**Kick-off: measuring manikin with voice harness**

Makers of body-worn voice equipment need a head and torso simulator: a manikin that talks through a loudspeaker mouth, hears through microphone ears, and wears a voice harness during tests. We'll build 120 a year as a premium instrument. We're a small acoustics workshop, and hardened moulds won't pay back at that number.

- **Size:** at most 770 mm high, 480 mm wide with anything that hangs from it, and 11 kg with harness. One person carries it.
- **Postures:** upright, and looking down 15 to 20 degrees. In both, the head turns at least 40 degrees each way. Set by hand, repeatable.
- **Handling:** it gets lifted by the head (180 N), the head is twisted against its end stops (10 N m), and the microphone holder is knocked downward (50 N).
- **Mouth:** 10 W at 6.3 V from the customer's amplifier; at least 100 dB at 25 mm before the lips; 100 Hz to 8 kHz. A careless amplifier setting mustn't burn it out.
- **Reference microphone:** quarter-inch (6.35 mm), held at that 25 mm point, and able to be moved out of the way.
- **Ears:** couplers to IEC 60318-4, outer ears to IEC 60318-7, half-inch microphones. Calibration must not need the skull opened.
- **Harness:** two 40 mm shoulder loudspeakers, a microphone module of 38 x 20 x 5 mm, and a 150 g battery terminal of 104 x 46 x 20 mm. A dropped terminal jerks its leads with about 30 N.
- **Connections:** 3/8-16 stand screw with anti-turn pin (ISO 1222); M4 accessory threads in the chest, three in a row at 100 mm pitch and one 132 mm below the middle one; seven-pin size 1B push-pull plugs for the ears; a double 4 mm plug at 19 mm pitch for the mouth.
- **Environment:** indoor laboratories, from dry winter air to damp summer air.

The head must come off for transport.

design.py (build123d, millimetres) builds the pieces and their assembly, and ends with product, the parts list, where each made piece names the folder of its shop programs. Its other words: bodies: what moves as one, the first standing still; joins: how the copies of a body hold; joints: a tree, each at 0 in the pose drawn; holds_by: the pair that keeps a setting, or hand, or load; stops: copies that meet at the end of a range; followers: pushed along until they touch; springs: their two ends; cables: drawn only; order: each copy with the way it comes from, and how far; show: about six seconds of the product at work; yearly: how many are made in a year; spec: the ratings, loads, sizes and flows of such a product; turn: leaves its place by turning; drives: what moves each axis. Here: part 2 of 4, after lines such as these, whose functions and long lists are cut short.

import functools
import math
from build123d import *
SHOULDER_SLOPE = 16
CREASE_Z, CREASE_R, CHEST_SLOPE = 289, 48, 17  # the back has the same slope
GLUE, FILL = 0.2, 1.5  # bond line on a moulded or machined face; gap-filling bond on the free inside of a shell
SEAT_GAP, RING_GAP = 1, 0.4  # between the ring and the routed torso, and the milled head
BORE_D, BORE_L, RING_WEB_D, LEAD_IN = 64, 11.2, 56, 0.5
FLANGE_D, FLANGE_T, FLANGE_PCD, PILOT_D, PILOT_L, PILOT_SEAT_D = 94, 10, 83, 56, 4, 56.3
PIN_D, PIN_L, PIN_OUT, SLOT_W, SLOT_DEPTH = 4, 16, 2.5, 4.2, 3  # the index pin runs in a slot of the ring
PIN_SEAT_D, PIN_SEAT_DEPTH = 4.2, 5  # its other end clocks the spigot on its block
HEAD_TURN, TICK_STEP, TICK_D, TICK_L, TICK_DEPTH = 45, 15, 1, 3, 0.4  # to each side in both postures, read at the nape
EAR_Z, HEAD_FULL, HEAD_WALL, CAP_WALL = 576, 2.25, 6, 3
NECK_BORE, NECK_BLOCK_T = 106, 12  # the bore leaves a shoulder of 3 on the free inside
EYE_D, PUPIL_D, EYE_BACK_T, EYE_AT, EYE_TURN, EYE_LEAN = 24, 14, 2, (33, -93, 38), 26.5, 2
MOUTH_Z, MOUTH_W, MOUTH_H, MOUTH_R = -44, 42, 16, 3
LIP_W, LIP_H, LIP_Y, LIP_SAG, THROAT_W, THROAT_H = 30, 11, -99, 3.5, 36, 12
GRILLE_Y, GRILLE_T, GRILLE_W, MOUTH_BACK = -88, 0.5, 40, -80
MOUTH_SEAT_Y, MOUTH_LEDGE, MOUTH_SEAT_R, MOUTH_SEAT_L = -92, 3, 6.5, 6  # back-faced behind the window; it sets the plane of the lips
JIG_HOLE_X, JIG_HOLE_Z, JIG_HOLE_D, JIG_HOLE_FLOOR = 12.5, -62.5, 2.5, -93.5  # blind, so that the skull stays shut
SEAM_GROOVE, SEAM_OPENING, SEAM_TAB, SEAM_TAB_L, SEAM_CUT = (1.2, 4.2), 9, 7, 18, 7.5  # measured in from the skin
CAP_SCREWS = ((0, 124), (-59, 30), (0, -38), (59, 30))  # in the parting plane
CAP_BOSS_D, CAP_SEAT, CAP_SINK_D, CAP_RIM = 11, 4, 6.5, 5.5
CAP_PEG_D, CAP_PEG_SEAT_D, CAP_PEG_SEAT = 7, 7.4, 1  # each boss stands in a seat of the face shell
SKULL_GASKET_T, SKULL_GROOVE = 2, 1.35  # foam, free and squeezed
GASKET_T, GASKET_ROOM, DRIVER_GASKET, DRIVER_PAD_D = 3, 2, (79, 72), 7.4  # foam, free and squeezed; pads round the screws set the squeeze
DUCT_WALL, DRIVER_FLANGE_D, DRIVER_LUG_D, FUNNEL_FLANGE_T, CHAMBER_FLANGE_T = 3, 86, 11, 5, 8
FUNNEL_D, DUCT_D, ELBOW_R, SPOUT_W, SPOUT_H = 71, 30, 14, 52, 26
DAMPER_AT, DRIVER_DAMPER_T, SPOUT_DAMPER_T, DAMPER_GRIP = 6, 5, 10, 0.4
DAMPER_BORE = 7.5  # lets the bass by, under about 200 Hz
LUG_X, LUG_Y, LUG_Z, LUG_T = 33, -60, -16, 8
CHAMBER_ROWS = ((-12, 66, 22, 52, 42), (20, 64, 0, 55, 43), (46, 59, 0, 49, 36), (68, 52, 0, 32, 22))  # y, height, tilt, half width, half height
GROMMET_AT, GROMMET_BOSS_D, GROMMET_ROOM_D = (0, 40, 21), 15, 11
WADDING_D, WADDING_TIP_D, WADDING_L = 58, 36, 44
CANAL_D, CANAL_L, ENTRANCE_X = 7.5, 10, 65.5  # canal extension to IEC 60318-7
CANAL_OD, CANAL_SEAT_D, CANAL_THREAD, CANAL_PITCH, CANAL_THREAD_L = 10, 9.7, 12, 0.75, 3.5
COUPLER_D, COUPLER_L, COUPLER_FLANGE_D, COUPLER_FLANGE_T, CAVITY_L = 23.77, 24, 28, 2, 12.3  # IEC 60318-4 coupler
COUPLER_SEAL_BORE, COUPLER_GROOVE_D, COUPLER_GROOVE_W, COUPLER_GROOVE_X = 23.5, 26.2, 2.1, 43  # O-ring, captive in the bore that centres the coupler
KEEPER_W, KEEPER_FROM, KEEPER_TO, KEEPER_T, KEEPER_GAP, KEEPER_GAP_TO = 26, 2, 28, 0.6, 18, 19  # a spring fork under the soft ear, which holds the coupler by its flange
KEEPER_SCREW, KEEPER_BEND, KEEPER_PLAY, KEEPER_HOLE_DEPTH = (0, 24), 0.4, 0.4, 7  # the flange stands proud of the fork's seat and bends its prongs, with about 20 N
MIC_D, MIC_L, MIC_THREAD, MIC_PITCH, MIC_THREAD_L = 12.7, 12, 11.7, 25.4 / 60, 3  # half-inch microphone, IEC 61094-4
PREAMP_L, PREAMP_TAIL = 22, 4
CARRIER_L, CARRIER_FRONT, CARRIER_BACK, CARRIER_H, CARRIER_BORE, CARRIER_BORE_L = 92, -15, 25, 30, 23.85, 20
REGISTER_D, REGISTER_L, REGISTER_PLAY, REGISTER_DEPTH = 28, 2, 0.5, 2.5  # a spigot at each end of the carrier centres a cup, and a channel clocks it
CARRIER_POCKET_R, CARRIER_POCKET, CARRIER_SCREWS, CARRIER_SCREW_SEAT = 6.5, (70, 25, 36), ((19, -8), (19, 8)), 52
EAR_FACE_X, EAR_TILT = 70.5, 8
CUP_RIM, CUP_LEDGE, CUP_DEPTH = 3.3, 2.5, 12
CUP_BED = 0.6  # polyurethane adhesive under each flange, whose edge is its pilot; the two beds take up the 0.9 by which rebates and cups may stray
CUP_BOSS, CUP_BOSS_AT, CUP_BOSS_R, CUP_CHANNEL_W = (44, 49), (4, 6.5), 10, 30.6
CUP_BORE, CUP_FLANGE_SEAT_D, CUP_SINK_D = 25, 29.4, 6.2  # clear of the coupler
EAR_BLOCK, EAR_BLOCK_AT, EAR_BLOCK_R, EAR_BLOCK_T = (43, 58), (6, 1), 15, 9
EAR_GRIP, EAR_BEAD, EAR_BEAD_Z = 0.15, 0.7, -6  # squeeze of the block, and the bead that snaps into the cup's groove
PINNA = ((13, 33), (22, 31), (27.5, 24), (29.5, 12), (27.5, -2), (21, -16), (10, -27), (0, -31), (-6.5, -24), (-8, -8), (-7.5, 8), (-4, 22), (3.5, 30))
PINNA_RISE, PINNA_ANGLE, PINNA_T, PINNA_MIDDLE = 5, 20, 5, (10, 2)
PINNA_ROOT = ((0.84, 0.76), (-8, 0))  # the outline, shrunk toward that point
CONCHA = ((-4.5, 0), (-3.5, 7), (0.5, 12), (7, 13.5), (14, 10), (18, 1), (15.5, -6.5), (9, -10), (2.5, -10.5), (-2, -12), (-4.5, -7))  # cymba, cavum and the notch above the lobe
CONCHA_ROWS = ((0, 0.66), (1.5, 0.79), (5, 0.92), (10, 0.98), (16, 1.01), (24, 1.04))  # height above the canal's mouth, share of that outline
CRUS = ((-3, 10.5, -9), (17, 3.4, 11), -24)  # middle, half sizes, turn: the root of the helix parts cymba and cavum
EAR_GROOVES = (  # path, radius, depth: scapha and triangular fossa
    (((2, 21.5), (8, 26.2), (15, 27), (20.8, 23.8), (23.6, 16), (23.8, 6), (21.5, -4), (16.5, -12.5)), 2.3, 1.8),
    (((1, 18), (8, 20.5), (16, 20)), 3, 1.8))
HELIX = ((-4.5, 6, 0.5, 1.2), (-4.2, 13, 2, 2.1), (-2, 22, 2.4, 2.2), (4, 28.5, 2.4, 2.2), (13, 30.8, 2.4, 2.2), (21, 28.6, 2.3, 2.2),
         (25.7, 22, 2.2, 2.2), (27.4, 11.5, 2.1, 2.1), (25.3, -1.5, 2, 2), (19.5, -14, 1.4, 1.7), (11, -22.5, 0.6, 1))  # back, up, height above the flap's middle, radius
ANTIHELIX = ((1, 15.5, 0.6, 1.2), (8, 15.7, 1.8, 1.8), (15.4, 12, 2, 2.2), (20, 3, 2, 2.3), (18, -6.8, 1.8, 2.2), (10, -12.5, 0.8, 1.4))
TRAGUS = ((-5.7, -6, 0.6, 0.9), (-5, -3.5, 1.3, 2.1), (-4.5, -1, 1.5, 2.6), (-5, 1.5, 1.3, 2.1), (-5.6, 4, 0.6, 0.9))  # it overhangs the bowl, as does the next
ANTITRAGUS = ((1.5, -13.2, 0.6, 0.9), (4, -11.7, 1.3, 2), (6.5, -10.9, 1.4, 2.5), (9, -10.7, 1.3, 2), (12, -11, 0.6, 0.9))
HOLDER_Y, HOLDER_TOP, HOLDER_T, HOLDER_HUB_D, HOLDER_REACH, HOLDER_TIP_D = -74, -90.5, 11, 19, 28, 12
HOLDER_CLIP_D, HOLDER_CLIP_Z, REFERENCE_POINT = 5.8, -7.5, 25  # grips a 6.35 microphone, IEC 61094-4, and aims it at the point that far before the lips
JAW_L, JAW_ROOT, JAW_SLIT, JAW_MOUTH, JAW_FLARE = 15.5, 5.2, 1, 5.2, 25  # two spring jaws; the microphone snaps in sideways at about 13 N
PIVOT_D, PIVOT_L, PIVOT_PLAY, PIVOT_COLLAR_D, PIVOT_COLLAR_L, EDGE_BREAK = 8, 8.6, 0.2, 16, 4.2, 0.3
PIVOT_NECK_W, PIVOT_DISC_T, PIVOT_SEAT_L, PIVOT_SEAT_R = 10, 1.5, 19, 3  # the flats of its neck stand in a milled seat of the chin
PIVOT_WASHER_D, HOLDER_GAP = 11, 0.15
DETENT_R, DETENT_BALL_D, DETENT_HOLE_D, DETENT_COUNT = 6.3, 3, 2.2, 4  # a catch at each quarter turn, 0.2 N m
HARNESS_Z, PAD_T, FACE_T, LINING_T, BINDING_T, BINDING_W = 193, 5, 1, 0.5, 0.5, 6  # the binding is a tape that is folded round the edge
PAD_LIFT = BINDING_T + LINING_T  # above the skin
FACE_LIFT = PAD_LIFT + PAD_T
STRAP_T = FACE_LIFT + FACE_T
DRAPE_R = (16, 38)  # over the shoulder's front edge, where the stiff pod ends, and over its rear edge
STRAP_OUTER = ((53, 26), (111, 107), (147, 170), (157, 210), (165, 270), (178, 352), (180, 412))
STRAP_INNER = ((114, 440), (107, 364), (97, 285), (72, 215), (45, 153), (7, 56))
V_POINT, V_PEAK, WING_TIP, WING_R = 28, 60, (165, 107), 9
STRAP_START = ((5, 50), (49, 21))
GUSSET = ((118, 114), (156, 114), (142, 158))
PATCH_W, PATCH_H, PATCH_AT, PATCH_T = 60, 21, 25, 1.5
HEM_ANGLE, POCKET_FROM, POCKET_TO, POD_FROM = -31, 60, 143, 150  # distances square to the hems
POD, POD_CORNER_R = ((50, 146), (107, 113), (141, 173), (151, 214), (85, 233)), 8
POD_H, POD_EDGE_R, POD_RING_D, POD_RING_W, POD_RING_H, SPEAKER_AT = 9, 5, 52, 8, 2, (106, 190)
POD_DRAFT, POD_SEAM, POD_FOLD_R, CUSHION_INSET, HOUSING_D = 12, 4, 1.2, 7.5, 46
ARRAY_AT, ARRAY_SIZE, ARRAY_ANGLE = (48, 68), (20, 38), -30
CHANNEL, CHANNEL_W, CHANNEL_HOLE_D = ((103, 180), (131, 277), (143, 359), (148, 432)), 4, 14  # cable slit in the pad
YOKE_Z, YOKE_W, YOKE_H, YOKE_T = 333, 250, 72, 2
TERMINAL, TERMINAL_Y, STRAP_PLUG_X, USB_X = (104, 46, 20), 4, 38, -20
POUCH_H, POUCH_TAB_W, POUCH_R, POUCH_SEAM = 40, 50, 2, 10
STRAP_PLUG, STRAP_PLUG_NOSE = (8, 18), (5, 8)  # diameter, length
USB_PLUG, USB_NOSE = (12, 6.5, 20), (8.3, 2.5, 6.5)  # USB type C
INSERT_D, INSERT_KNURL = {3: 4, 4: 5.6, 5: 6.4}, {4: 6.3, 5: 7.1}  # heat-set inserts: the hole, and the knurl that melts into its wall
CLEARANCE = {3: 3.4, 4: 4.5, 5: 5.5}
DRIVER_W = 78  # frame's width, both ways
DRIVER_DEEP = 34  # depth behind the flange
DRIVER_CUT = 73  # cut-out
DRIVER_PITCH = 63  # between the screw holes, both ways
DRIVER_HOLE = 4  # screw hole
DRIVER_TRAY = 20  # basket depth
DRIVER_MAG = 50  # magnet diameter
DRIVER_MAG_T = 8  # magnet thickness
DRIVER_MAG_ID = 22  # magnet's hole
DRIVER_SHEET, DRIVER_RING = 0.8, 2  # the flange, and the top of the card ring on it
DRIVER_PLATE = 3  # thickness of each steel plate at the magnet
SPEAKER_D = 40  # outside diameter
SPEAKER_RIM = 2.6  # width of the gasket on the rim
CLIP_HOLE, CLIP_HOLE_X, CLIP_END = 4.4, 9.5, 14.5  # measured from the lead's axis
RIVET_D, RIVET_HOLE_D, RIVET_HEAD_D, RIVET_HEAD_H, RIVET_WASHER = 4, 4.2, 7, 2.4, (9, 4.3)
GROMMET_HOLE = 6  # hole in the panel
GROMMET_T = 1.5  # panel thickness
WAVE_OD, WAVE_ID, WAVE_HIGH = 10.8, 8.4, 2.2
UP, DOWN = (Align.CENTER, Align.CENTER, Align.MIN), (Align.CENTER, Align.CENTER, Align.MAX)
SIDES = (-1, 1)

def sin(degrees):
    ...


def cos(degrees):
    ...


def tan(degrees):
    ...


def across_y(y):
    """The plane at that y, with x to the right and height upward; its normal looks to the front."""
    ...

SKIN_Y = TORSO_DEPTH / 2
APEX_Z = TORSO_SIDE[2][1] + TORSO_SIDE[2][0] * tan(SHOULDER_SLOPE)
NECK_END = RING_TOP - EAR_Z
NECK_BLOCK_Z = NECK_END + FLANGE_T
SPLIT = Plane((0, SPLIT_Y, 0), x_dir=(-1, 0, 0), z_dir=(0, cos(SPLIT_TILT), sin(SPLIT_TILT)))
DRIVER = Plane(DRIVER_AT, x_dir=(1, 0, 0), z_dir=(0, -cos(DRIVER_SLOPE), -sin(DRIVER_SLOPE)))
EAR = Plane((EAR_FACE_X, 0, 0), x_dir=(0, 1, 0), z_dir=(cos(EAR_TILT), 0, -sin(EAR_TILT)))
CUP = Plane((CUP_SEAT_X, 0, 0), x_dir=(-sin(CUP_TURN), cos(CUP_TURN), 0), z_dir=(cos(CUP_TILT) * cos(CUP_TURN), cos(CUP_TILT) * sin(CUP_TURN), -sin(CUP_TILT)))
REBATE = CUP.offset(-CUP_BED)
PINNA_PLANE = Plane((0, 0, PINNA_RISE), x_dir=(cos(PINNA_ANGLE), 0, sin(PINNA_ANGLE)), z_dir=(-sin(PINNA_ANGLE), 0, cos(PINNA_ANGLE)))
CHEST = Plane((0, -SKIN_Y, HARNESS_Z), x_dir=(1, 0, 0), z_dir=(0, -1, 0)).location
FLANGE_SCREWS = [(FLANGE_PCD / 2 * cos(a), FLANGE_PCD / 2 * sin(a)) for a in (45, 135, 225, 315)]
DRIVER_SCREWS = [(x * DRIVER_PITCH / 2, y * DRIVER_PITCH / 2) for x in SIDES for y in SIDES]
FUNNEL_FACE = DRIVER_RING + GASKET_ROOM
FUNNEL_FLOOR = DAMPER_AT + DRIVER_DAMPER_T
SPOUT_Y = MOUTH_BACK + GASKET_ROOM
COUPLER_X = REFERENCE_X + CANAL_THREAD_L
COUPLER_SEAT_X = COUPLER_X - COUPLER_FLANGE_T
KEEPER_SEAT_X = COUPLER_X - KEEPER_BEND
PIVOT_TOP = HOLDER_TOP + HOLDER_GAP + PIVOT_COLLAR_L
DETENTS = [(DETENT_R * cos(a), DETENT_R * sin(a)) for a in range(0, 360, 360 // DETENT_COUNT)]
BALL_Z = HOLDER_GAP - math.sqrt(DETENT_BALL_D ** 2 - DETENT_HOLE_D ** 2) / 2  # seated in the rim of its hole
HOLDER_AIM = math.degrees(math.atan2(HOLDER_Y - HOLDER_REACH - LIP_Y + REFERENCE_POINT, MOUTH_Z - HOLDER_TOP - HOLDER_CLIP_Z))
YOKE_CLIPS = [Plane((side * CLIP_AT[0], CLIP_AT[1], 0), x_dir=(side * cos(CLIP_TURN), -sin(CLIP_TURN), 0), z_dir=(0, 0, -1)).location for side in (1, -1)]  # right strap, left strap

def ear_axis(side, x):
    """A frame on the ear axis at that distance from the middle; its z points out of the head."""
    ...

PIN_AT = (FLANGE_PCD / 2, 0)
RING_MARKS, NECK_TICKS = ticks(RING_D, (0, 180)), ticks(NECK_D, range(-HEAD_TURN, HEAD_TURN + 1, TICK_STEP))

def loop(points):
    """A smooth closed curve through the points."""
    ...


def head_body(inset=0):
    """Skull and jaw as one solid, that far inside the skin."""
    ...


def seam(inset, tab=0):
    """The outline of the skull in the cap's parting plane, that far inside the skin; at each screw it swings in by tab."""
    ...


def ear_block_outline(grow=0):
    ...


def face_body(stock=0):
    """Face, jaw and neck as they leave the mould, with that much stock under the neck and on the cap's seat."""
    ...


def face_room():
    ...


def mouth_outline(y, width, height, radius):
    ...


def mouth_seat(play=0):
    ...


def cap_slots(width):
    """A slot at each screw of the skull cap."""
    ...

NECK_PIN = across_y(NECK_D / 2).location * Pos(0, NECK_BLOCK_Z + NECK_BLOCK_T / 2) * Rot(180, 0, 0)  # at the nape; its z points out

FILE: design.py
def make_face_shell():
    """Moulded shut, with an even wall; all its seats and openings are machined."""
    with BuildPart() as face:
        add(face_body())
        add(face_room(), mode=Mode.SUBTRACT)
        extrude(SPLIT * seam(SEAM_OPENING, SEAM_TAB), amount=-SEAM_CUT, mode=Mode.SUBTRACT)
        with BuildSketch(SPLIT):  # groove of the skull gasket
            add(seam(SEAM_GROOVE[0]))
            add(seam(SEAM_GROOVE[1]), mode=Mode.SUBTRACT)
        extrude(amount=-SKULL_GROOVE, mode=Mode.SUBTRACT)
        extrude(SPLIT * cap_slots(CAP_PEG_SEAT_D), amount=-CAP_PEG_SEAT, mode=Mode.SUBTRACT)
        with Locations(SPLIT), Locations(*CAP_SCREWS):
            Hole(INSERT_D[3] / 2, SEAM_CUT)
        with Locations((0, 0, NECK_BLOCK_Z + NECK_BLOCK_T)):
            Cylinder(NECK_BORE / 2, 30, align=DOWN, mode=Mode.SUBTRACT)
        with Locations(NECK_PIN):
            Cylinder(PIN_D / 2, PIN_L, align=DOWN, mode=Mode.SUBTRACT)
        with Locations((0, 0, NECK_END + RING_GAP)), Locations(*NECK_TICKS):
            Cylinder(TICK_D / 2, TICK_L, align=UP, mode=Mode.SUBTRACT)
        window = extrude(REBATE * ear_block_outline(CUP_RIM + CUP_BED), amount=-CUP_DEPTH, mode=Mode.SUBTRACT)
        rebate = extrude(REBATE * ear_block_outline(CUP_RIM + CUP_LEDGE + GLUE), amount=CUP_DEPTH, mode=Mode.SUBTRACT)
        mirror([window, rebate], about=Plane.YZ, mode=Mode.SUBTRACT)
        extrude(mouth_outline(MOUTH_SEAT_Y, MOUTH_W, MOUTH_H, MOUTH_R), amount=12, mode=Mode.SUBTRACT)
        extrude(mouth_seat(), amount=-MOUTH_SEAT_L, mode=Mode.SUBTRACT)
        with Locations(across_y(JIG_HOLE_FLOOR)), Locations(*[(side * JIG_HOLE_X, JIG_HOLE_Z) for side in SIDES]):
            Cylinder(JIG_HOLE_D / 2, 15, align=UP, mode=Mode.SUBTRACT)  # for the pins of a lip ring
        with BuildSketch(Plane.XY.offset(PIVOT_TOP)):
            with Locations((0, HOLDER_Y)):
                RectangleRounded(PIVOT_NECK_W, PIVOT_SEAT_L, PIVOT_SEAT_R)
        extrude(amount=-10, mode=Mode.SUBTRACT)
        with Locations((0, HOLDER_Y, PIVOT_TOP)):
            Cylinder(INSERT_D[3] / 2, HEAD_WALL + 2, align=UP, mode=Mode.SUBTRACT)
    return face.part


def make_skull_cap():
    """Stands on its parting plane, with a rim over the gasket; each screw lies at the floor of a closed tube."""
    tall = 60
    with BuildPart() as room:
        add(SPLIT.to_local_coords(head_body(CAP_WALL)))
        split(bisect_by=Plane.XY.offset(CAP_WALL))
        extrude(seam(CAP_RIM), amount=CAP_WALL, both=True)
        with Locations(*CAP_SCREWS), Locations((0, 0, -1)):
            Cylinder(CAP_BOSS_D / 2, tall, align=UP, mode=Mode.SUBTRACT)
    with BuildPart() as cap:
        add(SPLIT.to_local_coords(head_body()))
        add(room.part, mode=Mode.SUBTRACT)
        split(bisect_by=Plane.XY)
        with Locations(*CAP_SCREWS):
            Cone(CAP_PEG_D / 2 - 0.3, CAP_PEG_D / 2, CAP_PEG_SEAT - 0.2, align=DOWN)
            with Locations((0, 0, CAP_SEAT)):
                Cylinder(CAP_SINK_D / 2, tall, align=UP, mode=Mode.SUBTRACT)
        extrude(cap_slots(CLEARANCE[3]), amount=CAP_SEAT, both=True, mode=Mode.SUBTRACT)
    return cap.part


def make_neck_block():
    """Of the shell's own plastic: cemented against the shoulder in the neck and clocked by a pin through the nape; the spigot is bolted under it."""
    with BuildPart() as block:
        Cylinder((NECK_BORE - GLUE) / 2, NECK_BLOCK_T, align=UP)
        Hole(PILOT_SEAT_D / 2)
        chamfer(block.edges().filter_by(GeomType.CIRCLE), LEAD_IN)
        with Locations(*FLANGE_SCREWS):
            Hole(INSERT_D[4] / 2)
        with Locations(PIN_AT):
            Cylinder(PIN_SEAT_D / 2, PIN_SEAT_DEPTH, align=UP, mode=Mode.SUBTRACT)
        with Locations(Pos(0, 0, -NECK_BLOCK_Z) * NECK_PIN):
            Cylinder(PIN_D / 2, PIN_L + 2, align=DOWN, mode=Mode.SUBTRACT)
    return block.part


def ear_block(grow, bead):
    """The soft ear's block with its bead, or the cup's pocket with its groove."""
    with BuildPart() as block:
        extrude(ear_block_outline(grow), amount=-EAR_BLOCK_T)
        extrude(Plane.XY.offset(EAR_BEAD_Z) * ear_block_outline(grow + bead), amount=2 * bead, taper=35, both=True)
    return block.part


def arch(width, bottom, top):
    with BuildSketch(mode=Mode.PRIVATE) as outline:
        with Locations((0, top - width / 2)):
            Circle(width / 2)
            Rectangle(width, top - width / 2 - bottom, align=(Align.CENTER, Align.MAX))
    return outline.sketch


def make_left_ear_cup():
    """Holds the soft ear, and seats the coupler's flange. It is sealed and screwed to the carrier, which locates it; its own flange floats in a bed of adhesive."""
    pad = CARRIER_L / 2
    with BuildPart() as cup:
        extrude(CUP * ear_block_outline(CUP_RIM + CUP_LEDGE), amount=CUP_DEPTH)
        add(head_body(), mode=Mode.INTERSECT)
        extrude(CUP * ear_block_outline(CUP_RIM), amount=-CUP_DEPTH)
        chamfer(cup.faces().sort_by(Axis(CUP.origin, CUP.z_dir))[0].edges(), 1)
        with BuildSketch(ear_axis(1, pad - REGISTER_L)):
            with Locations(CUP_BOSS_AT):
                RectangleRounded(*CUP_BOSS, CUP_BOSS_R)
        extrude(amount=COUPLER_X - pad + REGISTER_L + 2)
        with BuildSketch(Plane.XZ):  # the channel for the carrier's end
            half, lip = CUP_CHANNEL_W / 2, pad - REGISTER_L
            Polygon((lip, -half - LEAD_IN), (lip + LEAD_IN, -half), (pad, -half), (pad, half), (lip + LEAD_IN, half), (lip, half + LEAD_IN), align=None)
        extrude(amount=CUP_BOSS[0], both=True, mode=Mode.SUBTRACT)
        with Locations(EAR):
            add(ear_block(-EAR_GRIP, EAR_BEAD + EAR_GRIP), mode=Mode.SUBTRACT)
        extrude(EAR * ear_block_outline(-EAR_GRIP), amount=CUP_DEPTH, mode=Mode.SUBTRACT)
        extrude(ear_axis(1, KEEPER_SEAT_X) * arch(KEEPER_W + 2 * KEEPER_PLAY, KEEPER_FROM - KEEPER_PLAY, KEEPER_TO + KEEPER_PLAY), amount=CUP_DEPTH, mode=Mode.SUBTRACT)
        with Locations(ear_axis(1, COUPLER_SEAT_X)):
            Cylinder(CUP_FLANGE_SEAT_D / 2, CUP_DEPTH, align=UP, mode=Mode.SUBTRACT)
            CounterSinkHole(CUP_BORE / 2, CUP_BORE / 2 + EDGE_BREAK, CUP_DEPTH, 90)
        with Locations(ear_axis(1, pad)):
            Cylinder(REGISTER_D / 2, REGISTER_DEPTH, align=UP, mode=Mode.SUBTRACT)
            Cone(REGISTER_D / 2 + EDGE_BREAK, REGISTER_D / 2, EDGE_BREAK, align=UP, mode=Mode.SUBTRACT)
        with Locations(ear_axis(1, KEEPER_SEAT_X)), Locations(KEEPER_SCREW):
            Hole(INSERT_D[3] / 2, KEEPER_HOLE_DEPTH)
        with Locations(ear_axis(1, CARRIER_SCREW_SEAT)), Locations(*CARRIER_SCREWS):
            Cylinder(CUP_SINK_D / 2, 16, align=UP, mode=Mode.SUBTRACT)
            Hole(CLEARANCE[3] / 2, 8)
    return cup.part


def make_right_ear_cup():
    with BuildPart() as cup:
        add(mirror(make_left_ear_cup(), about=Plane.YZ, mode=Mode.PRIVATE))
    return cup.part


def make_mouth_frame():
    """Its lips are the pilot in the face's window, and its shoulder stops on the seat behind it; the rest is bedded in adhesive.
    It narrows the duct to the 30 x 11 opening, and has the seat of grille and spout and two bosses for the funnel."""
    lugs, foot, half = [(side * LUG_X, LUG_Z) for side in SIDES], MOUTH_Z - SPOUT_H / 2, MOUTH_W / 2
    with BuildPart() as lips:
        extrude(mouth_outline(MOUTH_SEAT_Y, MOUTH_W - 2 * GLUE, MOUTH_H - 2 * GLUE, MOUTH_R), amount=MOUTH_SEAT_Y - LIP_Y)
        with BuildSketch(Plane.XY.offset(MOUTH_Z)):  # the front follows the face
            with BuildLine():
                ThreePointArc((-half, LIP_Y + LIP_SAG), (0, LIP_Y + 0.1), (half, LIP_Y + LIP_SAG))
                Polyline((half, LIP_Y + LIP_SAG), (half, MOUTH_SEAT_Y), (-half, MOUTH_SEAT_Y), (-half, LIP_Y + LIP_SAG))
            make_face()
        extrude(amount=MOUTH_H, both=True, mode=Mode.INTERSECT)
        chamfer(lips.faces().sort_by(Axis.Y)[0].edges(), LEAD_IN)
    with BuildPart() as frame:
        with BuildSketch(across_y(MOUTH_BACK)) as plate:
            Polygon((-SPOUT_W / 2, foot), (SPOUT_W / 2, foot), (LUG_X + 2, LUG_Z + 4), (-LUG_X - 2, LUG_Z + 4), align=None)
            fillet(plate.vertices().group_by(Axis.Y)[0], 8)
        extrude(amount=20)
        with Locations(across_y(LUG_Y)), Locations(*lugs):
            Cylinder(12 / 2, 36, align=UP)
        add(head_body(HEAD_WALL + FILL), mode=Mode.INTERSECT)
        extrude(mouth_seat(GLUE), amount=MOUTH_SEAT_Y - MOUTH_BACK)
        add(lips.part)
        extrude(mouth_outline(GRILLE_Y, GRILLE_W, MOUTH_H, MOUTH_R), amount=GRILLE_Y - MOUTH_BACK, mode=Mode.SUBTRACT)
        loft([mouth_outline(GRILLE_Y, THROAT_W, THROAT_H, 4), mouth_outline(LIP_Y, LIP_W, LIP_H, 1.5)], mode=Mode.SUBTRACT)
        with Locations(across_y(LUG_Y)), Locations(*lugs):
            Cylinder(INSERT_D[4] / 2, 10, align=UP, mode=Mode.SUBTRACT)
    return frame.part


def make_skull_gasket():
    with BuildPart() as gasket:
        with BuildSketch():
            add(seam(SEAM_GROOVE[0] + 0.3))
            add(seam(SEAM_GROOVE[1] - 0.3), mode=Mode.SUBTRACT)
        extrude(amount=SKULL_GASKET_T)
    return gasket.part


def make_eye_back():
    with BuildPart() as back:
        Cylinder(EYE_D / 2, EYE_BACK_T, align=UP)
        fillet(back.edges().sort_by(Axis.Z)[-1], 1)
    return back.part


def make_eye_pupil():
    with BuildPart() as pupil:
        Cylinder(PUPIL_D / 2, 0.6, align=UP)
    return pupil.part


# ======== Mouth
def make_mouth_grille():
    with BuildPart() as grille:
        with BuildSketch():
            RectangleRounded(GRILLE_W - 0.6, MOUTH_H - 0.6, MOUTH_R)
            with GridLocations(4, 0, 9, 1):
                SlotOverall(THROAT_H, 3, rotation=90, mode=Mode.SUBTRACT)
        extrude(amount=GRILLE_T)
    return grille.part


def make_spout_gasket():
    with BuildPart() as gasket:
        with BuildSketch():
            RectangleRounded(SPOUT_W - 2, SPOUT_H - 2, 7)
            RectangleRounded(GRILLE_W, MOUTH_H, MOUTH_R, mode=Mode.SUBTRACT)
        extrude(amount=GASKET_T)
    return gasket.part


def driver_flange(bore, hole):
    """The outline that funnel and chamber share round the driver's frame."""
    with BuildSketch(mode=Mode.PRIVATE) as flange:
        Circle(DRIVER_FLANGE_D / 2)
        with Locations(*DRIVER_SCREWS):
            Circle(DRIVER_LUG_D / 2)
        fillet(flange.vertices().filter_by(lambda v: abs(math.hypot(v.X, v.Y) - DRIVER_FLANGE_D / 2) < 0.01 and min(abs(v.X), abs(v.Y)) > 1), 6)
        Circle(bore / 2, mode=Mode.SUBTRACT)
        with Locations(*DRIVER_SCREWS):
            Circle(hole / 2, mode=Mode.SUBTRACT)
    return flange.sketch


def duct(grow):
    """The sound's way from the dish before the cone down to the mouth, or the wall round it."""
    bend = Axis((0, SPOUT_Y, MOUTH_Z + ELBOW_R), (1, 0, 0))
    throat = Plane((0, SPOUT_Y + ELBOW_R, MOUTH_Z + ELBOW_R), x_dir=(1, 0, 0), z_dir=(0, 0, -1))
    with BuildPart() as way:
        with BuildSketch(DRIVER.offset(FUNNEL_FLOOR)):
            RectangleRounded(DUCT_D + 2 * grow, DUCT_D + 2 * grow, DUCT_D / 2 + grow - 0.5)
        with BuildSketch(throat):
            RectangleRounded(THROAT_W + 2 * grow, THROAT_H + 2 * grow, 4 + grow)
        loft(ruled=True)
        with BuildSketch(throat):
            RectangleRounded(THROAT_W + 2 * grow, THROAT_H + 2 * grow, 4 + grow)
        revolve(axis=bend.reverse(), revolution_arc=90)
    return way.part


def make_mouth_funnel():
    """A shallow dish over the cone, and a narrow duct: they hold little air."""
    with BuildPart() as funnel:
        add(duct(DUCT_WALL))
        with Locations(DRIVER.offset(FUNNEL_FACE)):
            Cylinder(FUNNEL_D / 2 + DUCT_WALL, FUNNEL_FLOOR - FUNNEL_FACE + DUCT_WALL, align=UP)
            Cylinder(FUNNEL_D / 2, FUNNEL_FLOOR - FUNNEL_FACE, align=UP, mode=Mode.SUBTRACT)
        extrude(DRIVER.offset(FUNNEL_FACE) * driver_flange(FUNNEL_D, CLEARANCE[3]), amount=FUNNEL_FLANGE_T)
        with BuildSketch(DRIVER.offset(FUNNEL_FACE)):  # pads that bear on the driver's frame
            with Locations(*DRIVER_SCREWS):
                Circle(DRIVER_PAD_D / 2)
                Circle(CLEARANCE[3] / 2, mode=Mode.SUBTRACT)
        extrude(amount=DRIVER_SHEET - FUNNEL_FACE)
        with BuildSketch(across_y(SPOUT_Y)):
            with Locations((0, MOUTH_Z)):
                RectangleRounded(SPOUT_W, SPOUT_H - 1, 8)
        extrude(amount=-DUCT_WALL)
        with BuildSketch(across_y(LUG_Y)):
            with Locations((0, LUG_Z)):
                SlotCenterToCenter(2 * LUG_X, 12)
                with GridLocations(2 * LUG_X, 0, 2, 1):
                    Circle(CLEARANCE[4] / 2, mode=Mode.SUBTRACT)
        extrude(amount=-LUG_T)
        add(duct(0), mode=Mode.SUBTRACT)
    return funnel.part


def make_driver_damper():
    """Bonded by its rim on the floor of the funnel's dish, 2.6 clear of the cone's roll."""
    with BuildPart() as damper:
        Cylinder((FUNNEL_D + DAMPER_GRIP) / 2, DRIVER_DAMPER_T, align=UP)
        Hole(DAMPER_BORE / 2)
    return damper.part


def make_spout_damper():
    """Fills the seat behind the grille, where the funnel's spout shuts it in."""
    with BuildPart() as damper:
        with BuildSketch():
            RectangleRounded(GRILLE_W + DAMPER_GRIP, MOUTH_H + DAMPER_GRIP, MOUTH_R)
            Circle(DAMPER_BORE / 2, mode=Mode.SUBTRACT)
        extrude(amount=SPOUT_DAMPER_T)
    return damper.part


def make_driver_gasket():
    with BuildPart() as gasket:
        with BuildSketch():
            Circle(DRIVER_GASKET[0] / 2)
            Circle(DRIVER_GASKET[1] / 2, mode=Mode.SUBTRACT)
        extrude(amount=GASKET_T)
    return gasket.part


@functools.cache
def chamber_body(inset):
    rim = DRIVER_CUT / 2 + DUCT_WALL + 0.5 - inset
    sections = [(DRIVER.offset(-GASKET_ROOM - CHAMBER_FLANGE_T + 1 + inset / 6), rim, rim)]
    for k, (y, z, tilt, wide, high) in enumerate(CHAMBER_ROWS, 1):
        at = (0, y - inset * (k == len(CHAMBER_ROWS)), z)
        sections.append((Plane(at, x_dir=(1, 0, 0), z_dir=(0, -cos(tilt), -sin(tilt))), wide - inset, high - inset))
    return Solid.make_loft([plane * loop([(wide * sin(a), high * cos(a)) for a in range(0, 360, 18)]) for plane, wide, high in sections])


def make_back_chamber():
    """Shuts in the sound behind the driver, away from the ears."""
    with BuildPart() as chamber:
        add(chamber_body(0))
        add(chamber_body(DUCT_WALL), mode=Mode.SUBTRACT)
        extrude(DRIVER.offset(-GASKET_ROOM) * driver_flange(DRIVER_CUT - 0.2, INSERT_D[3]), amount=-CHAMBER_FLANGE_T)
        with BuildSketch(DRIVER):  # pads that bear on the driver's frame
            with Locations(*DRIVER_SCREWS):
                Circle(DRIVER_PAD_D / 2)
                Circle(INSERT_D[3] / 2, mode=Mode.SUBTRACT)
        extrude(amount=-GASKET_ROOM)
        with Locations(GROMMET_AT):  # a flat web for the grommet
            Cylinder(GROMMET_BOSS_D / 2, 5, align=UP)
            Hole(GROMMET_HOLE / 2, 6)
            with Locations((0, 0, GROMMET_T)):
                Cylinder(GROMMET_ROOM_D / 2, 10, align=UP, mode=Mode.SUBTRACT)
    return chamber.part


WADDING_AT = (0, CHAMBER_ROWS[-1][0] - DUCT_WALL, CHAMBER_ROWS[-1][1] + 2)


def make_wadding():
    with BuildPart() as wadding:
        Cone(WADDING_TIP_D / 2, WADDING_D / 2, WADDING_L / 2, align=UP)
        with Locations((0, 0, WADDING_L / 2)):
            Cylinder(WADDING_D / 2, WADDING_L / 2, align=UP)
        fillet(wadding.edges().filter_by(GeomType.CIRCLE), 7)
    return wadding.part


# ======== Ears
def make_ear_carrier():
    """A box that centres and seals both couplers on one axis, and is the jig that holds both cups while their bond sets."""
    wide, high, deep = CARRIER_POCKET
    with BuildPart() as carrier:
        with Locations((0, (CARRIER_FRONT + CARRIER_BACK) / 2, 0)):
            Box(CARRIER_L, CARRIER_BACK - CARRIER_FRONT, CARRIER_H)
        with Locations(ear_axis(1, 0)):
            Cylinder((REGISTER_D - REGISTER_PLAY) / 2, CARRIER_L + 2 * REGISTER_L)
        ends = carrier.edges().group_by(Axis.X)
        chamfer(ends[0] + ends[-1], EDGE_BREAK)
        with BuildSketch(across_y(CARRIER_BACK)):
            RectangleRounded(wide, high, CARRIER_POCKET_R)
        extrude(amount=deep, mode=Mode.SUBTRACT)
        for side in SIDES:
            with Locations(ear_axis(side, CARRIER_L / 2 + REGISTER_L)):
                CounterSinkHole(CARRIER_BORE / 2, CARRIER_BORE / 2 + LEAD_IN, CARRIER_BORE_L, 90)
            with Locations(ear_axis(side, COUPLER_GROOVE_X)):
                Cylinder(COUPLER_GROOVE_D / 2, COUPLER_GROOVE_W, mode=Mode.SUBTRACT)
            with Locations(ear_axis(side, CARRIER_L / 2)), Locations(*CARRIER_SCREWS):
                Hole(3 / 2, (CARRIER_L - wide) / 2 + 7)
    return carrier.part


def make_coupler_keeper():
    """Presses the coupler's flange on its seat, so that nothing bears on the coupler's body. It is reached by pulling out the soft ear."""
    with BuildPart() as keeper:
        with BuildSketch() as fork:
            add(arch(KEEPER_W, KEEPER_FROM, KEEPER_TO))
            add(arch(KEEPER_GAP, 0, KEEPER_GAP_TO), mode=Mode.SUBTRACT)
            fillet(fork.vertices().group_by(Axis.Y)[0], 1.5)
            with Locations(KEEPER_SCREW):
                Circle(CLEARANCE[3] / 2, mode=Mode.SUBTRACT)
        extrude(amount=KEEPER_T)
    return keeper.part


def make_canal_extension():
    """Screws into the coupler down to its reference plane."""
    with BuildPart() as canal:
        Cylinder(CANAL_THREAD / 2, CANAL_THREAD_L, align=UP)
        Cylinder(CANAL_OD / 2, CANAL_L, align=UP)
        chamfer(canal.edges().filter_by(GeomType.CIRCLE).group_by(SortBy.RADIUS)[-1], LEAD_IN)
        chamfer(canal.edges().sort_by(Axis.Z)[-1], EDGE_BREAK)
        Hole(CANAL_D / 2)
    return canal.part


def make_coupler():
    """Occluded-ear simulator: the main cavity, with two ring volumes behind narrow slits."""
    floor = -CANAL_THREAD_L - CAVITY_L
    with BuildPart() as coupler:
        Cylinder(COUPLER_FLANGE_D / 2, COUPLER_FLANGE_T, align=DOWN)
        Cylinder(COUPLER_D / 2, COUPLER_L, align=DOWN)
        chamfer(coupler.edges().sort_by(Axis.Z)[0], LEAD_IN)
        CounterBoreHole(CANAL_D / 2, CANAL_THREAD / 2, CANAL_THREAD_L)
        with Locations((0, 0, floor)):
            Cylinder(MIC_D / 2, COUPLER_L, align=DOWN, mode=Mode.SUBTRACT)
        with BuildSketch(Plane.XZ):
            with Locations((7.5, floor + 3), (7.5, floor + 8)):
                Rectangle(4, 3.5)
                with Locations((-3, 0)):
                    Rectangle(3, 0.2)
        revolve(axis=Axis.Z, mode=Mode.SUBTRACT)
    return coupler.part


def make_microphone():
    with BuildPart() as microphone:
        Cylinder(MIC_D / 2, MIC_L, align=DOWN)
        chamfer(microphone.edges().sort_by(Axis.Z)[-1], 0.3)
        with Locations((0, 0, -MIC_L)):
            Cylinder(MIC_THREAD / 2, MIC_THREAD_L, align=UP, mode=Mode.SUBTRACT)
    return microphone.part


def make_preamplifier():
    """Short and straight: it is screwed to microphone and coupler on the bench, and the three go in and out through the ear's bore as one."""
    with BuildPart() as preamplifier:
        Cylinder(MIC_THREAD / 2, MIC_THREAD_L, align=UP)
        Cylinder(MIC_D / 2, PREAMP_L - PREAMP_TAIL, align=DOWN)
        chamfer(preamplifier.edges().sort_by(Axis.Z)[0], LEAD_IN)
        with Locations((0, 0, -PREAMP_L)):
            Cone(2, 3, PREAMP_TAIL, align=UP)
    return preamplifier.part


def pinna_outline(plane, share, about):
    return plane * loop([(about[0] + (u - about[0]) * share[0], about[1] + (v - about[1]) * share[1]) for u, v in PINNA])


def ear_groove(points, radius, depth):
    """A rounded furrow in the ear's face, which runs out at both ends."""
    path = PINNA_PLANE.offset(PINNA_T / 2 + radius - depth) * Edge.make_spline(points)
    stations = [Plane(path @ t, x_dir=PINNA_PLANE.z_dir, z_dir=path % t) * Pos((depth + 0.3) * (2 * t - 1) ** 4, 0) for t in (k / 12 for k in range(13))]
    return Solid.make_loft([station * Wire.make_circle(radius) for station in stations])


def ear_ridge(rows):
    """A fold of the ear: a round bead that swells and thins along its path."""
    points = [PINNA_PLANE.from_local_coords(row[:3]) for row in rows]
    path = Edge.make_spline(points)
    stations = [Plane(p, x_dir=PINNA_PLANE.z_dir.cross(way), z_dir=way) for p in points for way in [path.tangent_at(p)]]
    return Solid.make_loft([station * Wire.make_circle(row[3]) for station, row in zip(stations, rows)])


def crus():
    middle, halves, turn = CRUS
    with BuildPart() as ridge:
        Sphere(1, rotation=(0, 0, 180))
        scale(by=halves)
    return PINNA_PLANE.location * Pos(middle) * Rot(0, 0, turn) * ridge.part


def pinna():
    """The flap with its rounded rim, on a stem that flares out of the block."""
    rim = [(PINNA_T / 2 * sin(a) / sin(80), 1 - cos(a)) for a in (-80, -48, -16, 16, 48, 80)]
    flap = Solid.make_loft([pinna_outline(PINNA_PLANE.offset(z), (1 - 0.14 * k, 1 - 0.09 * k), PINNA_MIDDLE) for z, k in rim])
    stem = Solid.make_loft([pinna_outline(Plane.XY.offset(-1), *PINNA_ROOT), pinna_outline(PINNA_PLANE, (0.94, 0.95), PINNA_MIDDLE)], ruled=True)
    return flap + stem


CANAL_MOUTH = EAR.to_local_coords(Vector(ENTRANCE_X, 0, 0))


def canal_seat():
    """The bore that grips the canal extension."""
    return Solid.make_cylinder(CANAL_SEAT_D / 2, 14, Plane(CANAL_MOUTH, z_dir=(0, -sin(EAR_TILT), -cos(EAR_TILT))).offset(-2.5))


def concha():
    front = CONCHA[0][0]
    bowl = Solid.make_loft([loop([(front + (u - front) * share, v * share, CANAL_MOUTH.Z + z) for u, v in CONCHA]) for z, share in CONCHA_ROWS])
    return bowl - crus()


def ear_body():
    with BuildPart() as body:
        add(ear_block(0, EAR_BEAD))
        chamfer(body.edges().group_by(Axis.Z)[0], 0.8)
        add(pinna())
    return body.part


def make_left_ear():
    """Soft outer ear on its block, in silicone of Shore OO 35; x is backward, y up, z outward."""
    with BuildPart() as ear:
        add(ear_body())
        for groove in EAR_GROOVES:
            add(ear_groove(*groove), mode=Mode.SUBTRACT)
        add(ear_ridge(ANTIHELIX))
        for hollow in (concha(), canal_seat()):
            add(hollow, mode=Mode.SUBTRACT)
        for fold in (HELIX, TRAGUS, ANTITRAGUS):
            add(ear_ridge(fold))
    return ear.part


def make_right_ear():
    with BuildPart() as ear:
        add(mirror(make_left_ear(), about=Plane.YZ, mode=Mode.PRIVATE))
    return ear.part


# ======== Reference microphone holder
def make_holder_pivot():
    """A pin under a disc with the holes of the detent; the flats of its neck clock it in the chin."""
    with BuildPart() as pivot:
        Cylinder(PIVOT_COLLAR_D / 2, PIVOT_COLLAR_L, align=UP)
        Cylinder(PIVOT_D / 2, PIVOT_L, align=DOWN)
        ends = pivot.edges().group_by(Axis.Z)
        chamfer(ends[0] + ends[-1], EDGE_BREAK)
        with Locations((0, 0, PIVOT_DISC_T)), PolarLocations((PIVOT_NECK_W - 0.1) / 2, 2):
            Box(PIVOT_COLLAR_D, PIVOT_COLLAR_D, PIVOT_COLLAR_L, align=(Align.MIN, Align.CENTER, Align.MIN), mode=Mode.SUBTRACT)
        Hole(CLEARANCE[3] / 2)
        with Locations(*DETENTS):
            Hole(DETENT_HOLE_D / 2)
    return pivot.part

def make_holder_arm():
    with BuildPart() as arm:
        with BuildSketch():
            with BuildLine():
                lean = math.degrees(math.asin((HOLDER_HUB_D - HOLDER_TIP_D) / 2 / HOLDER_REACH))
                hub = CenterArc((0, 0), HOLDER_HUB_D / 2, 90 - lean, 180 + 2 * lean)
                tip = CenterArc((HOLDER_REACH, 0), HOLDER_TIP_D / 2, lean - 90, 180 - 2 * lean)
                Line(hub @ 1, tip @ 0)
                Line(tip @ 1, hub @ 0)
            make_face()
        extrude(amount=-HOLDER_T)
        split(bisect_by=Plane((HOLDER_HUB_D / 2 + 2, 0, 0), z_dir=(sin(11), 0, cos(11))), keep=Keep.BOTTOM)
        fillet(arm.edges().group_by(Axis.Z)[0], 1)
        CounterSinkHole((PIVOT_D + PIVOT_PLAY) / 2, PIVOT_D / 2 + LEAD_IN, HOLDER_T, 90)
        with Locations((0, 0, HOLDER_GAP - PIVOT_L + WAVE_HIGH)):
            Cylinder(PIVOT_WASHER_D / 2 + 0.3, HOLDER_T, align=DOWN, mode=Mode.SUBTRACT)
        with Locations(*DETENTS):
            Cylinder(DETENT_BALL_D / 2 + 0.025, DETENT_BALL_D / 2 - BALL_Z, align=DOWN, mode=Mode.SUBTRACT)
        clip = Plane(Pos(HOLDER_REACH, 0, HOLDER_CLIP_Z) * Rot(0, HOLDER_AIM, 0))
        with Locations(clip):
            Cylinder(HOLDER_CLIP_D / 2, 3 * HOLDER_T, mode=Mode.SUBTRACT)
        chamfer(arm.edges(Select.LAST).filter_by(GeomType.ELLIPSE), LEAD_IN)
        with BuildSketch(clip):  # the flared mouth, and the slits that free the jaws
            throat, run = math.sqrt(HOLDER_CLIP_D ** 2 - JAW_MOUTH ** 2) / 2 + LEAD_IN, HOLDER_TIP_D
            Polygon((0, 0), (run, 0), (run, JAW_MOUTH / 2 + (run - throat) * tan(JAW_FLARE)), (throat, JAW_MOUTH / 2), (0, JAW_MOUTH / 2), align=None)
            SlotArc(Edge.make_line((-JAW_L, JAW_ROOT), (-HOLDER_CLIP_D / 3, HOLDER_CLIP_D / 3)), JAW_SLIT)
            mirror(about=Plane.XZ)
        extrude(amount=1.5 * HOLDER_T, both=True, mode=Mode.SUBTRACT)
    return arm.part


# ======== Harness
@functools.cache
def folds():
    """A strap folds over the chest's crease and the two edges of the shoulder.
    For each fold: the frame of its first line in the flat pattern, its radius and angle, and where the flat beyond it comes to lie."""
    faces = (((0, -SKIN_Y, CREASE_Z), (0, -cos(CHEST_SLOPE), sin(CHEST_SLOPE)), CREASE_R),
             ((0, 0, APEX_Z), (sin(SHOULDER_SLOPE), 0, cos(SHOULDER_SLOPE)), DRAPE_R[0]),
             ((0, SKIN_Y, CREASE_Z), (0, cos(CHEST_SLOPE), sin(CHEST_SLOPE)), DRAPE_R[1]))
    place, found = Location(), []
    for point, normal, radius in faces:
        face = Plane((CHEST * place).inverse() * Plane(point, z_dir=normal).location)
        n = face.z_dir
        angle = math.degrees(math.acos(n.Z))
        frame = Rot(0, 0, -math.degrees(math.atan2(n.X, n.Y))) * Pos(0, face.origin.dot(n) / sin(angle) - radius * tan(angle / 2))
        place = place * frame * Pos(0, 0, -radius) * Rot(-angle, 0, 0) * Pos(0, -radius * math.radians(angle), radius) * frame.inverse()
        found.append((frame, radius, angle, place))
    return found


def band(frame, start, end):
    """The strip of the flat between two lines parallel to that frame's x."""
    return frame * Face(Wire.make_polygon([(-900, start), (900, start), (900, end), (-900, end)]))


def faces_in(faces, strip):
    return [f for face in faces if (common := face & strip) for part in (common if isinstance(common, list) else [common]) for f in part.faces()]


def on_strap(x, y, lift):
    """Where a point of the flat pattern comes to lie, that far above the skin."""
    place = Location()
    for frame, radius, angle, beyond in folds():
        along, past, _ = (frame.inverse() * Pos(x, y)).position
        if past < 0:
            break
        if past < radius * math.radians(angle):
            return (CHEST * place * frame * Pos(along, 0, -radius) * Rot(-math.degrees(past / radius), 0, 0) * Pos(0, 0, radius + lift)).position
        place = beyond
    return (CHEST * place * Pos(x, y, lift)).position


def rolled(face, radius, angle, lift, thickness):
    """A flat face that lies within one fold, rolled round it."""
    def seen_from_axis(distance):
        spot = lambda p: (p.X, distance * tan(math.degrees(p.Y / radius) - angle / 2), distance)
        return Wire([Edge.make_spline([spot(e @ (k / 8)) for k in range(9)], parameters=[k / 8 for k in range(9)]) for e in face.outer_wire().order_edges()])
    sector = Solid.make_loft([seen_from_axis(radius / 2), seen_from_axis(2 * radius)], ruled=True)
    axis = Plane((-900, 0, 0), x_dir=(0, 0, -1), z_dir=(1, 0, 0))
    tube = Solid.make_cylinder(radius + lift + thickness, 1800, axis) - Solid.make_cylinder(radius + lift, 1800, axis)
    return Pos(0, 0, -radius) * Rot(-angle / 2, 0, 0) * (sector & tube).solid()


def draped(pattern, lift, thickness, mirrored=False):
    """A flat pattern laid over the torso, with its underside that far above the skin."""
    rest, place, parts = pattern.faces(), Location(), []
    flat = lambda face: place * Solid.extrude(Pos(0, 0, lift) * face, (0, 0, thickness))
    for frame, radius, angle, beyond in folds():
        length = radius * math.radians(angle)
        parts += [flat(face) for face in faces_in(rest, band(frame, -900, 0))]
        parts += [place * frame * rolled(frame.inverse() * face, radius, angle, lift, thickness) for face in faces_in(rest, band(frame, 0, length))]
        rest, place = faces_in(rest, band(frame, length, 900)), beyond
    parts += [flat(face) for face in rest]
    whole = parts[0].fuse(*parts[1:], tol=1e-3)
    with BuildPart() as piece:
        add(mirror(whole, about=Plane.YZ, mode=Mode.PRIVATE) if mirrored else whole)
    return piece.part


def frame_along(start, end):
    """A frame in the flat pattern whose x runs from one point to the other."""
    return Plane(start, x_dir=Vector(end) - Vector(start), z_dir=(0, 0, 1)).location


STRAP_END = frame_along(STRAP_INNER[0], STRAP_OUTER[-1])
CHEST_SEAM = frame_along(*STRAP_START) * Pos(0, BINDING_W / 2)  # it lies under a bar of the binding


def strap_outline(inset=0, run_on=0):
    """Half of the harness, that far inside its bound edges; it runs on by so much past the middle and past its rear end."""
    spare, notch = 2 * BINDING_W, STRAP_INNER[-1][1]
    ends = [tuple(Vector(b) + (Vector(b) - Vector(a)).normalized() * spare)[:2] for a, b in (STRAP_OUTER[-2:], STRAP_INNER[1::-1])]
    with BuildSketch(mode=Mode.PRIVATE) as strap:
        Polygon((-spare, 0), (V_POINT, 0), *STRAP_OUTER[:2], WING_TIP, *STRAP_OUTER[2:-1], *ends, *STRAP_INNER[1:], (-spare, notch), align=None)
        fillet(strap.vertices().sort_by_distance(WING_TIP)[0], WING_R)
        fillet(strap.vertices().sort_by_distance((V_POINT, 0))[0], 2 * WING_R)
        fillet([strap.vertices().sort_by_distance(p)[0] for p in STRAP_OUTER[1:3]], WING_R)
        if inset:
            offset(amount=-inset, kind=Kind.INTERSECTION)
        add([band(Rot(0, 0, 90), run_on, 900), band(STRAP_END, run_on, 900)], mode=Mode.SUBTRACT)
    return strap.sketch


def strap_panel(inset=0):
    """What the binding leaves free along the strap."""
    with BuildSketch(mode=Mode.PRIVATE) as panel:
        Polygon(*STRAP_START, *STRAP_OUTER[1:], *STRAP_INNER[:-1], align=None)
        offset(amount=-BINDING_W - inset, kind=Kind.INTERSECTION)
    return panel.sketch


def pad_pattern(microphones):
    with BuildSketch(mode=Mode.PRIVATE) as pad:
        add(strap_outline(BINDING_T))
        for a, b in zip(CHANNEL, CHANNEL[1:]):
            SlotCenterPoint((Vector(a) + Vector(b)) / 2, b, CHANNEL_W, mode=Mode.SUBTRACT)
        with Locations(CHANNEL[0]):
            Circle(CHANNEL_HOLE_D / 2, mode=Mode.SUBTRACT)
        if microphones:
            SlotCenterPoint((Vector(ARRAY_AT) + Vector(CHANNEL[0])) / 2, CHANNEL[0], CHANNEL_W, mode=Mode.SUBTRACT)
            with Locations(ARRAY_AT):
                RectangleRounded(*ARRAY_SIZE, 4, rotation=ARRAY_ANGLE, mode=Mode.SUBTRACT)
    return pad.sketch


def facing_pattern(microphones):
    with BuildSketch(mode=Mode.PRIVATE) as facing:
        add(strap_outline(BINDING_T))
        add(band(CHEST_SEAM, -900, 0), mode=Mode.SUBTRACT)
        with Locations(CHANNEL[0]):
            Circle(CHANNEL_HOLE_D / 2, mode=Mode.SUBTRACT)
        if microphones:
            with Locations(ARRAY_AT):
                RectangleRounded(ARRAY_SIZE[0] - 6, ARRAY_SIZE[1] - 6, 4, rotation=ARRAY_ANGLE, mode=Mode.SUBTRACT)
    return facing.sketch


def pocket_pattern(start, end):
    """A patch pocket: one layer, sewn on along three sides and open at its upper hem."""
    with BuildSketch(mode=Mode.PRIVATE) as pocket:
        add(strap_panel(0.3))
        add(band(Rot(0, 0, HEM_ANGLE), start, end), mode=Mode.INTERSECT)
    return pocket.sketch


# Pattern, lift above the skin, thickness, mirrored. The manikin's left side is at +x. Pads, wires and microphones lie between lining and facing.
LAYERS = {"Left lining": (lambda: strap_outline(BINDING_T), BINDING_T, LINING_T, False),
          "Right lining": (lambda: strap_outline(BINDING_T), BINDING_T, LINING_T, True),
          "Left pad": (lambda: pad_pattern(False), PAD_LIFT, PAD_T, False),
          "Right pad": (lambda: pad_pattern(True), PAD_LIFT, PAD_T, True),
          "Left facing": (lambda: facing_pattern(False), FACE_LIFT, FACE_T, False),
          "Right facing": (lambda: facing_pattern(True), FACE_LIFT, FACE_T, True),
          "Cloth pocket": (lambda: pocket_pattern(POCKET_FROM, POD_FROM - 2), STRAP_T, FACE_T, False),
          "Mesh pocket": (lambda: pocket_pattern(POCKET_FROM + 2, POCKET_TO), STRAP_T, FACE_T, True)}


def layer(name):
    pattern, *stack = LAYERS[name]
    return draped(pattern(), *stack)


def make_left_lining():
    return layer("Left lining")


def make_right_lining():
    return layer("Right lining")


def make_left_pad():
    return layer("Left pad")


def make_right_pad():
    return layer("Right pad")


def make_left_facing():
    return layer("Left facing")


def make_right_facing():
    return layer("Right facing")


def make_cloth_pocket():
    return layer("Cloth pocket")


def make_mesh_pocket():
    return layer("Mesh pocket")


def binding_pattern():
    """Where the tape shows: round the edge, and as bars over the seams of chest panel and wing."""
    x, y = STRAP_OUTER[0]
    with BuildSketch(mode=Mode.PRIVATE) as chest:
        Polygon((-V_POINT, 0), (V_POINT, 0), (x, y), (0, V_PEAK), (-x, y), align=None)
        offset(amount=-BINDING_W, kind=Kind.INTERSECTION)
        fillet(chest.vertices().group_by(Axis.Y)[0], 2 * WING_R - BINDING_W)
    with BuildSketch(mode=Mode.PRIVATE) as wing:
        Polygon(*GUSSET, align=None)
        fillet(wing.vertices(), 1.5)
    with BuildSketch(mode=Mode.PRIVATE) as binding:
        add(strap_outline())
        add([strap_panel(), chest.sketch, wing.sketch], mode=Mode.SUBTRACT)
        add(band(STRAP_END, -BINDING_W - 1, BINDING_W), mode=Mode.SUBTRACT)  # it ends under the yoke
    return binding.sketch


@functools.cache
def make_left_binding():
    """The tape is folded round lining, pad and facing as it is sewn through them."""
    layers, underside = draped(strap_outline(BINDING_T, 1), BINDING_T, STRAP_T - BINDING_T), draped(strap_outline(BINDING_W - 1, 1), -1, 2)
    with BuildPart() as binding:
        add(draped(binding_pattern(), 0, STRAP_T + BINDING_T))
        add(layers, mode=Mode.SUBTRACT)
        add(underside, mode=Mode.SUBTRACT)
    return binding.part


def make_right_binding():
    with BuildPart() as binding:
        add(mirror(make_left_binding(), about=Plane.YZ, mode=Mode.PRIVATE))
    return binding.part


def make_chest_panel():
    """Joins the two straps at the point of the V."""
    with BuildPart() as panel:
        with BuildSketch():
            add(strap_outline(BINDING_T))
            add(band(CHEST_SEAM, 0, 900), mode=Mode.SUBTRACT)
            mirror(about=Plane.YZ)
        extrude(amount=FACE_T)
    return panel.part


def make_chest_patch():
    with BuildPart() as patch:
        with BuildSketch():
            SlotOverall(PATCH_W, PATCH_H)
        extrude(amount=PATCH_T)
    return patch.part


def pod_outline(inset):
    """About the loudspeaker's axis, that far inside the edge of the cover."""
    with BuildSketch(mode=Mode.PRIVATE) as outline:
        Polygon(*[(x - SPEAKER_AT[0], y - SPEAKER_AT[1]) for x, y in POD], align=None)
        if inset:
            offset(amount=-inset, kind=Kind.INTERSECTION)
        fillet(outline.vertices(), POD_CORNER_R - inset + POD_SEAM)
    return outline.sketch


def pod_body(inset, below=0):
    """The dome over a shoulder loudspeaker and its cushion, that far inside the cloth."""
    with BuildPart() as pod:
        extrude(Plane.XY.offset(-below) * pod_outline(POD_SEAM + inset / cos(POD_DRAFT) - below * tan(POD_DRAFT)), amount=POD_H - inset + below, taper=POD_DRAFT)
        fillet(pod.edges().group_by(Axis.Z)[-1], POD_EDGE_R - inset)
        with BuildSketch(Plane.XZ):  # the housing's rim shows through the cloth
            with Locations((POD_RING_D / 2 - POD_RING_W / 2, POD_H + POD_RING_H - 5)):
                Circle(5 - inset)
        revolve(axis=Axis.Z)
    return pod.part


def make_left_pod_cover():
    """Stretch mesh over the cushion, with a seam allowance all round that is sewn to the facing."""
    with BuildPart() as cover:
        add(pod_body(0))
        extrude(pod_outline(0), amount=FACE_T)
        add(pod_body(FACE_T, 1), mode=Mode.SUBTRACT)
        fillet(cover.faces().sort_by(Axis.Z)[0].inner_wires()[0].edges(), POD_FOLD_R)
    return cover.part


def make_right_pod_cover():
    with BuildPart() as cover:
        add(mirror(make_left_pod_cover(), about=Plane.YZ, mode=Mode.PRIVATE))
    return cover.part


def make_pod_cushion():
    with BuildPart() as cushion:
        with BuildSketch():
            add(pod_outline(CUSHION_INSET))
            Circle(HOUSING_D / 2, mode=Mode.SUBTRACT)
        extrude(amount=POD_H - FACE_T)
    return cushion.part


HOUSING_ROOF = POD_H - FACE_T - 1.7


def make_speaker_housing():
    with BuildPart() as housing:
        Cylinder(HOUSING_D / 2, POD_H - FACE_T - 0.2, align=UP)
        Cylinder(SPEAKER_D / 2 + 0.2, HOUSING_ROOF - 0.5, align=UP, mode=Mode.SUBTRACT)
        Cylinder(SPEAKER_D / 2 - SPEAKER_RIM, HOUSING_ROOF, align=UP, mode=Mode.SUBTRACT)
        chamfer(housing.edges().filter_by(GeomType.CIRCLE).group_by(Axis.Z)[0], LEAD_IN)
        for radius, count in ((0, 1), (7, 6), (13.5, 12)):
            with PolarLocations(radius, count):
                Hole(5 / 2)
    return housing.part


def make_back_yoke():
    """Two-ply belting cloth, box-stitched through the ends of both straps."""
    with BuildPart() as yoke:
        with BuildSketch():
            RectangleRounded(YOKE_W, YOKE_H, 16)
        extrude(amount=YOKE_T)
        with Locations(*YOKE_CLIPS), Locations((CLIP_HOLE_X, 0)):
            Hole(RIVET_HOLE_D / 2)
    return yoke.part


def pouch_wall(plane, reach):
    """The section from the middle of the pouch's front, round an edge of the terminal that far out, to the seam on the yoke."""
    t, deep = FACE_T, TERMINAL[2]
    with BuildSketch(plane, mode=Mode.PRIVATE) as wall:
        Polygon((0, deep), (reach, deep), (reach, 0), (reach + POUCH_SEAM, 0), (reach + POUCH_SEAM, t), (reach + t, t), (reach + t, deep + t), (0, deep + t), align=None)
        fillet([wall.vertices().sort_by_distance(p)[0] for p in ((reach, deep), (reach + t, t))], POUCH_R)
        fillet([wall.vertices().sort_by_distance(p)[0] for p in ((reach, 0), (reach + t, deep + t))], POUCH_R + t)
    return wall.sketch


def make_terminal_pouch():
    """A holster, folded from one piece and sewn on at three seams. It is open at the top, and at its lower corners for the plugs."""
    wide, high, _ = TERMINAL
    with BuildPart() as pouch:
        extrude(pouch_wall(across_y(POUCH_R - high / 2), wide / 2), amount=POUCH_R - POUCH_H)
        mirror(about=Plane.YZ)
        extrude(pouch_wall(Plane((0, 0, 0), x_dir=(0, -1, 0), z_dir=(-1, 0, 0)), high / 2), amount=POUCH_TAB_W / 2, both=True)
    return pouch.part


STRAP_SOCKETS = [Pos(side * STRAP_PLUG_X, -TERMINAL[1] / 2, TERMINAL[2] / 2) * Rot(90, 0, 0) for side in (1, -1)]  # right strap, left strap; z points out
USB_SOCKET = Pos(USB_X, TERMINAL[1] / 2, TERMINAL[2] / 2) * Rot(-90, 0, 0)


def make_voice_terminal():
    with BuildPart() as terminal:
        Box(*TERMINAL, align=UP)
        fillet(terminal.edges(), 5)
        with Locations(*STRAP_SOCKETS):
            Cylinder(STRAP_PLUG_NOSE[0] / 2, STRAP_PLUG_NOSE[1] + 0.5, align=DOWN, mode=Mode.SUBTRACT)
        with BuildSketch(USB_SOCKET):
            SlotOverall(*USB_NOSE[:2])
        extrude(amount=-USB_NOSE[2] - 0.5, mode=Mode.SUBTRACT)
    return terminal.part


def make_strap_plug():
    with BuildPart() as plug:
        Cylinder(STRAP_PLUG[0] / 2, STRAP_PLUG[1], align=UP)
        fillet(plug.edges().sort_by(Axis.Z)[-1], 2)
        Cylinder(STRAP_PLUG_NOSE[0] / 2 + 0.02, STRAP_PLUG_NOSE[1], align=DOWN)
    return plug.part


def make_terminal_plug():
    with BuildPart() as plug:
        Box(*USB_PLUG, align=UP)
        fillet(plug.edges().filter_by(Axis.Z), 2.5)
        with BuildSketch():
            SlotOverall(USB_NOSE[0] + 0.04, USB_NOSE[1] + 0.04)
        extrude(amount=-USB_NOSE[2])
    return plug.part


def make_microphone_array():
    with BuildPart() as array:
        with BuildSketch():
            RectangleRounded(*ARRAY_SIZE, 4)
        extrude(amount=PAD_T)
        with Locations((0, 0, PAD_T)), GridLocations(0, 8, 1, 4):
            Hole(1, 1.5)  # sound ports
    return array.part


# ======== Bought parts
def make_driver_frame():
    a, b = DRIVER_CUT / 2 - 1.5, min(DRIVER_MAG / 2 + 3, DRIVER_CUT / 2 - 2)
    with BuildPart() as frame:
        with BuildSketch(Plane.XZ):  # 0.8 mm sheet, pressed to a bowl
            with BuildLine():
                Polyline((0, -DRIVER_TRAY), (b, -DRIVER_TRAY), (a + 0.9, 0), (a + 0.9, 0.8), (a, 0.8), (b - 0.9, -DRIVER_TRAY + 0.8), (0, -DRIVER_TRAY + 0.8), close=True)
            make_face()
        revolve(axis=Axis.Z)
        with PolarLocations((a + b) / 2, 4):
            with Locations((0, 0, -DRIVER_TRAY * 0.48)):
                Box(12, DRIVER_CUT * 0.42, DRIVER_TRAY * 0.5, mode=Mode.SUBTRACT)  # windows behind the cone
        with BuildSketch():
            with BuildSketch(mode=Mode.PRIVATE) as rounds:
                Circle(DRIVER_W / 2)
                with GridLocations(DRIVER_PITCH, DRIVER_PITCH, 2, 2):
                    Circle(DRIVER_HOLE)
            make_hull(rounds.sketch.edges())
            Circle(a, mode=Mode.SUBTRACT)
            with GridLocations(DRIVER_PITCH, DRIVER_PITCH, 2, 2):
                Circle(DRIVER_HOLE / 2, mode=Mode.SUBTRACT)
        extrude(amount=0.8)
        with Locations((0, 0, -DRIVER_TRAY), (0, 0, -DRIVER_TRAY - DRIVER_PLATE - DRIVER_MAG_T)):
            Cylinder(DRIVER_MAG / 2 - 1, DRIVER_PLATE, align=(Align.CENTER, Align.CENTER, Align.MAX))
        with Locations((0, 0, -DRIVER_TRAY)):
            Cylinder(DRIVER_MAG_ID / 2 - 2, DRIVER_DEEP - DRIVER_TRAY, align=(Align.CENTER, Align.CENTER, Align.MAX))  # the pole
    return frame.part


def make_driver_magnet():
    with BuildPart() as magnet:
        with Locations((0, 0, -DRIVER_TRAY - DRIVER_PLATE)):
            Cylinder(DRIVER_MAG / 2, DRIVER_MAG_T, align=(Align.CENTER, Align.CENTER, Align.MAX))
            Cylinder(DRIVER_MAG_ID / 2, DRIVER_MAG_T, align=(Align.CENTER, Align.CENTER, Align.MAX), mode=Mode.SUBTRACT)
        chamfer(magnet.edges().filter_by(GeomType.CIRCLE), 0.5)
    return magnet.part
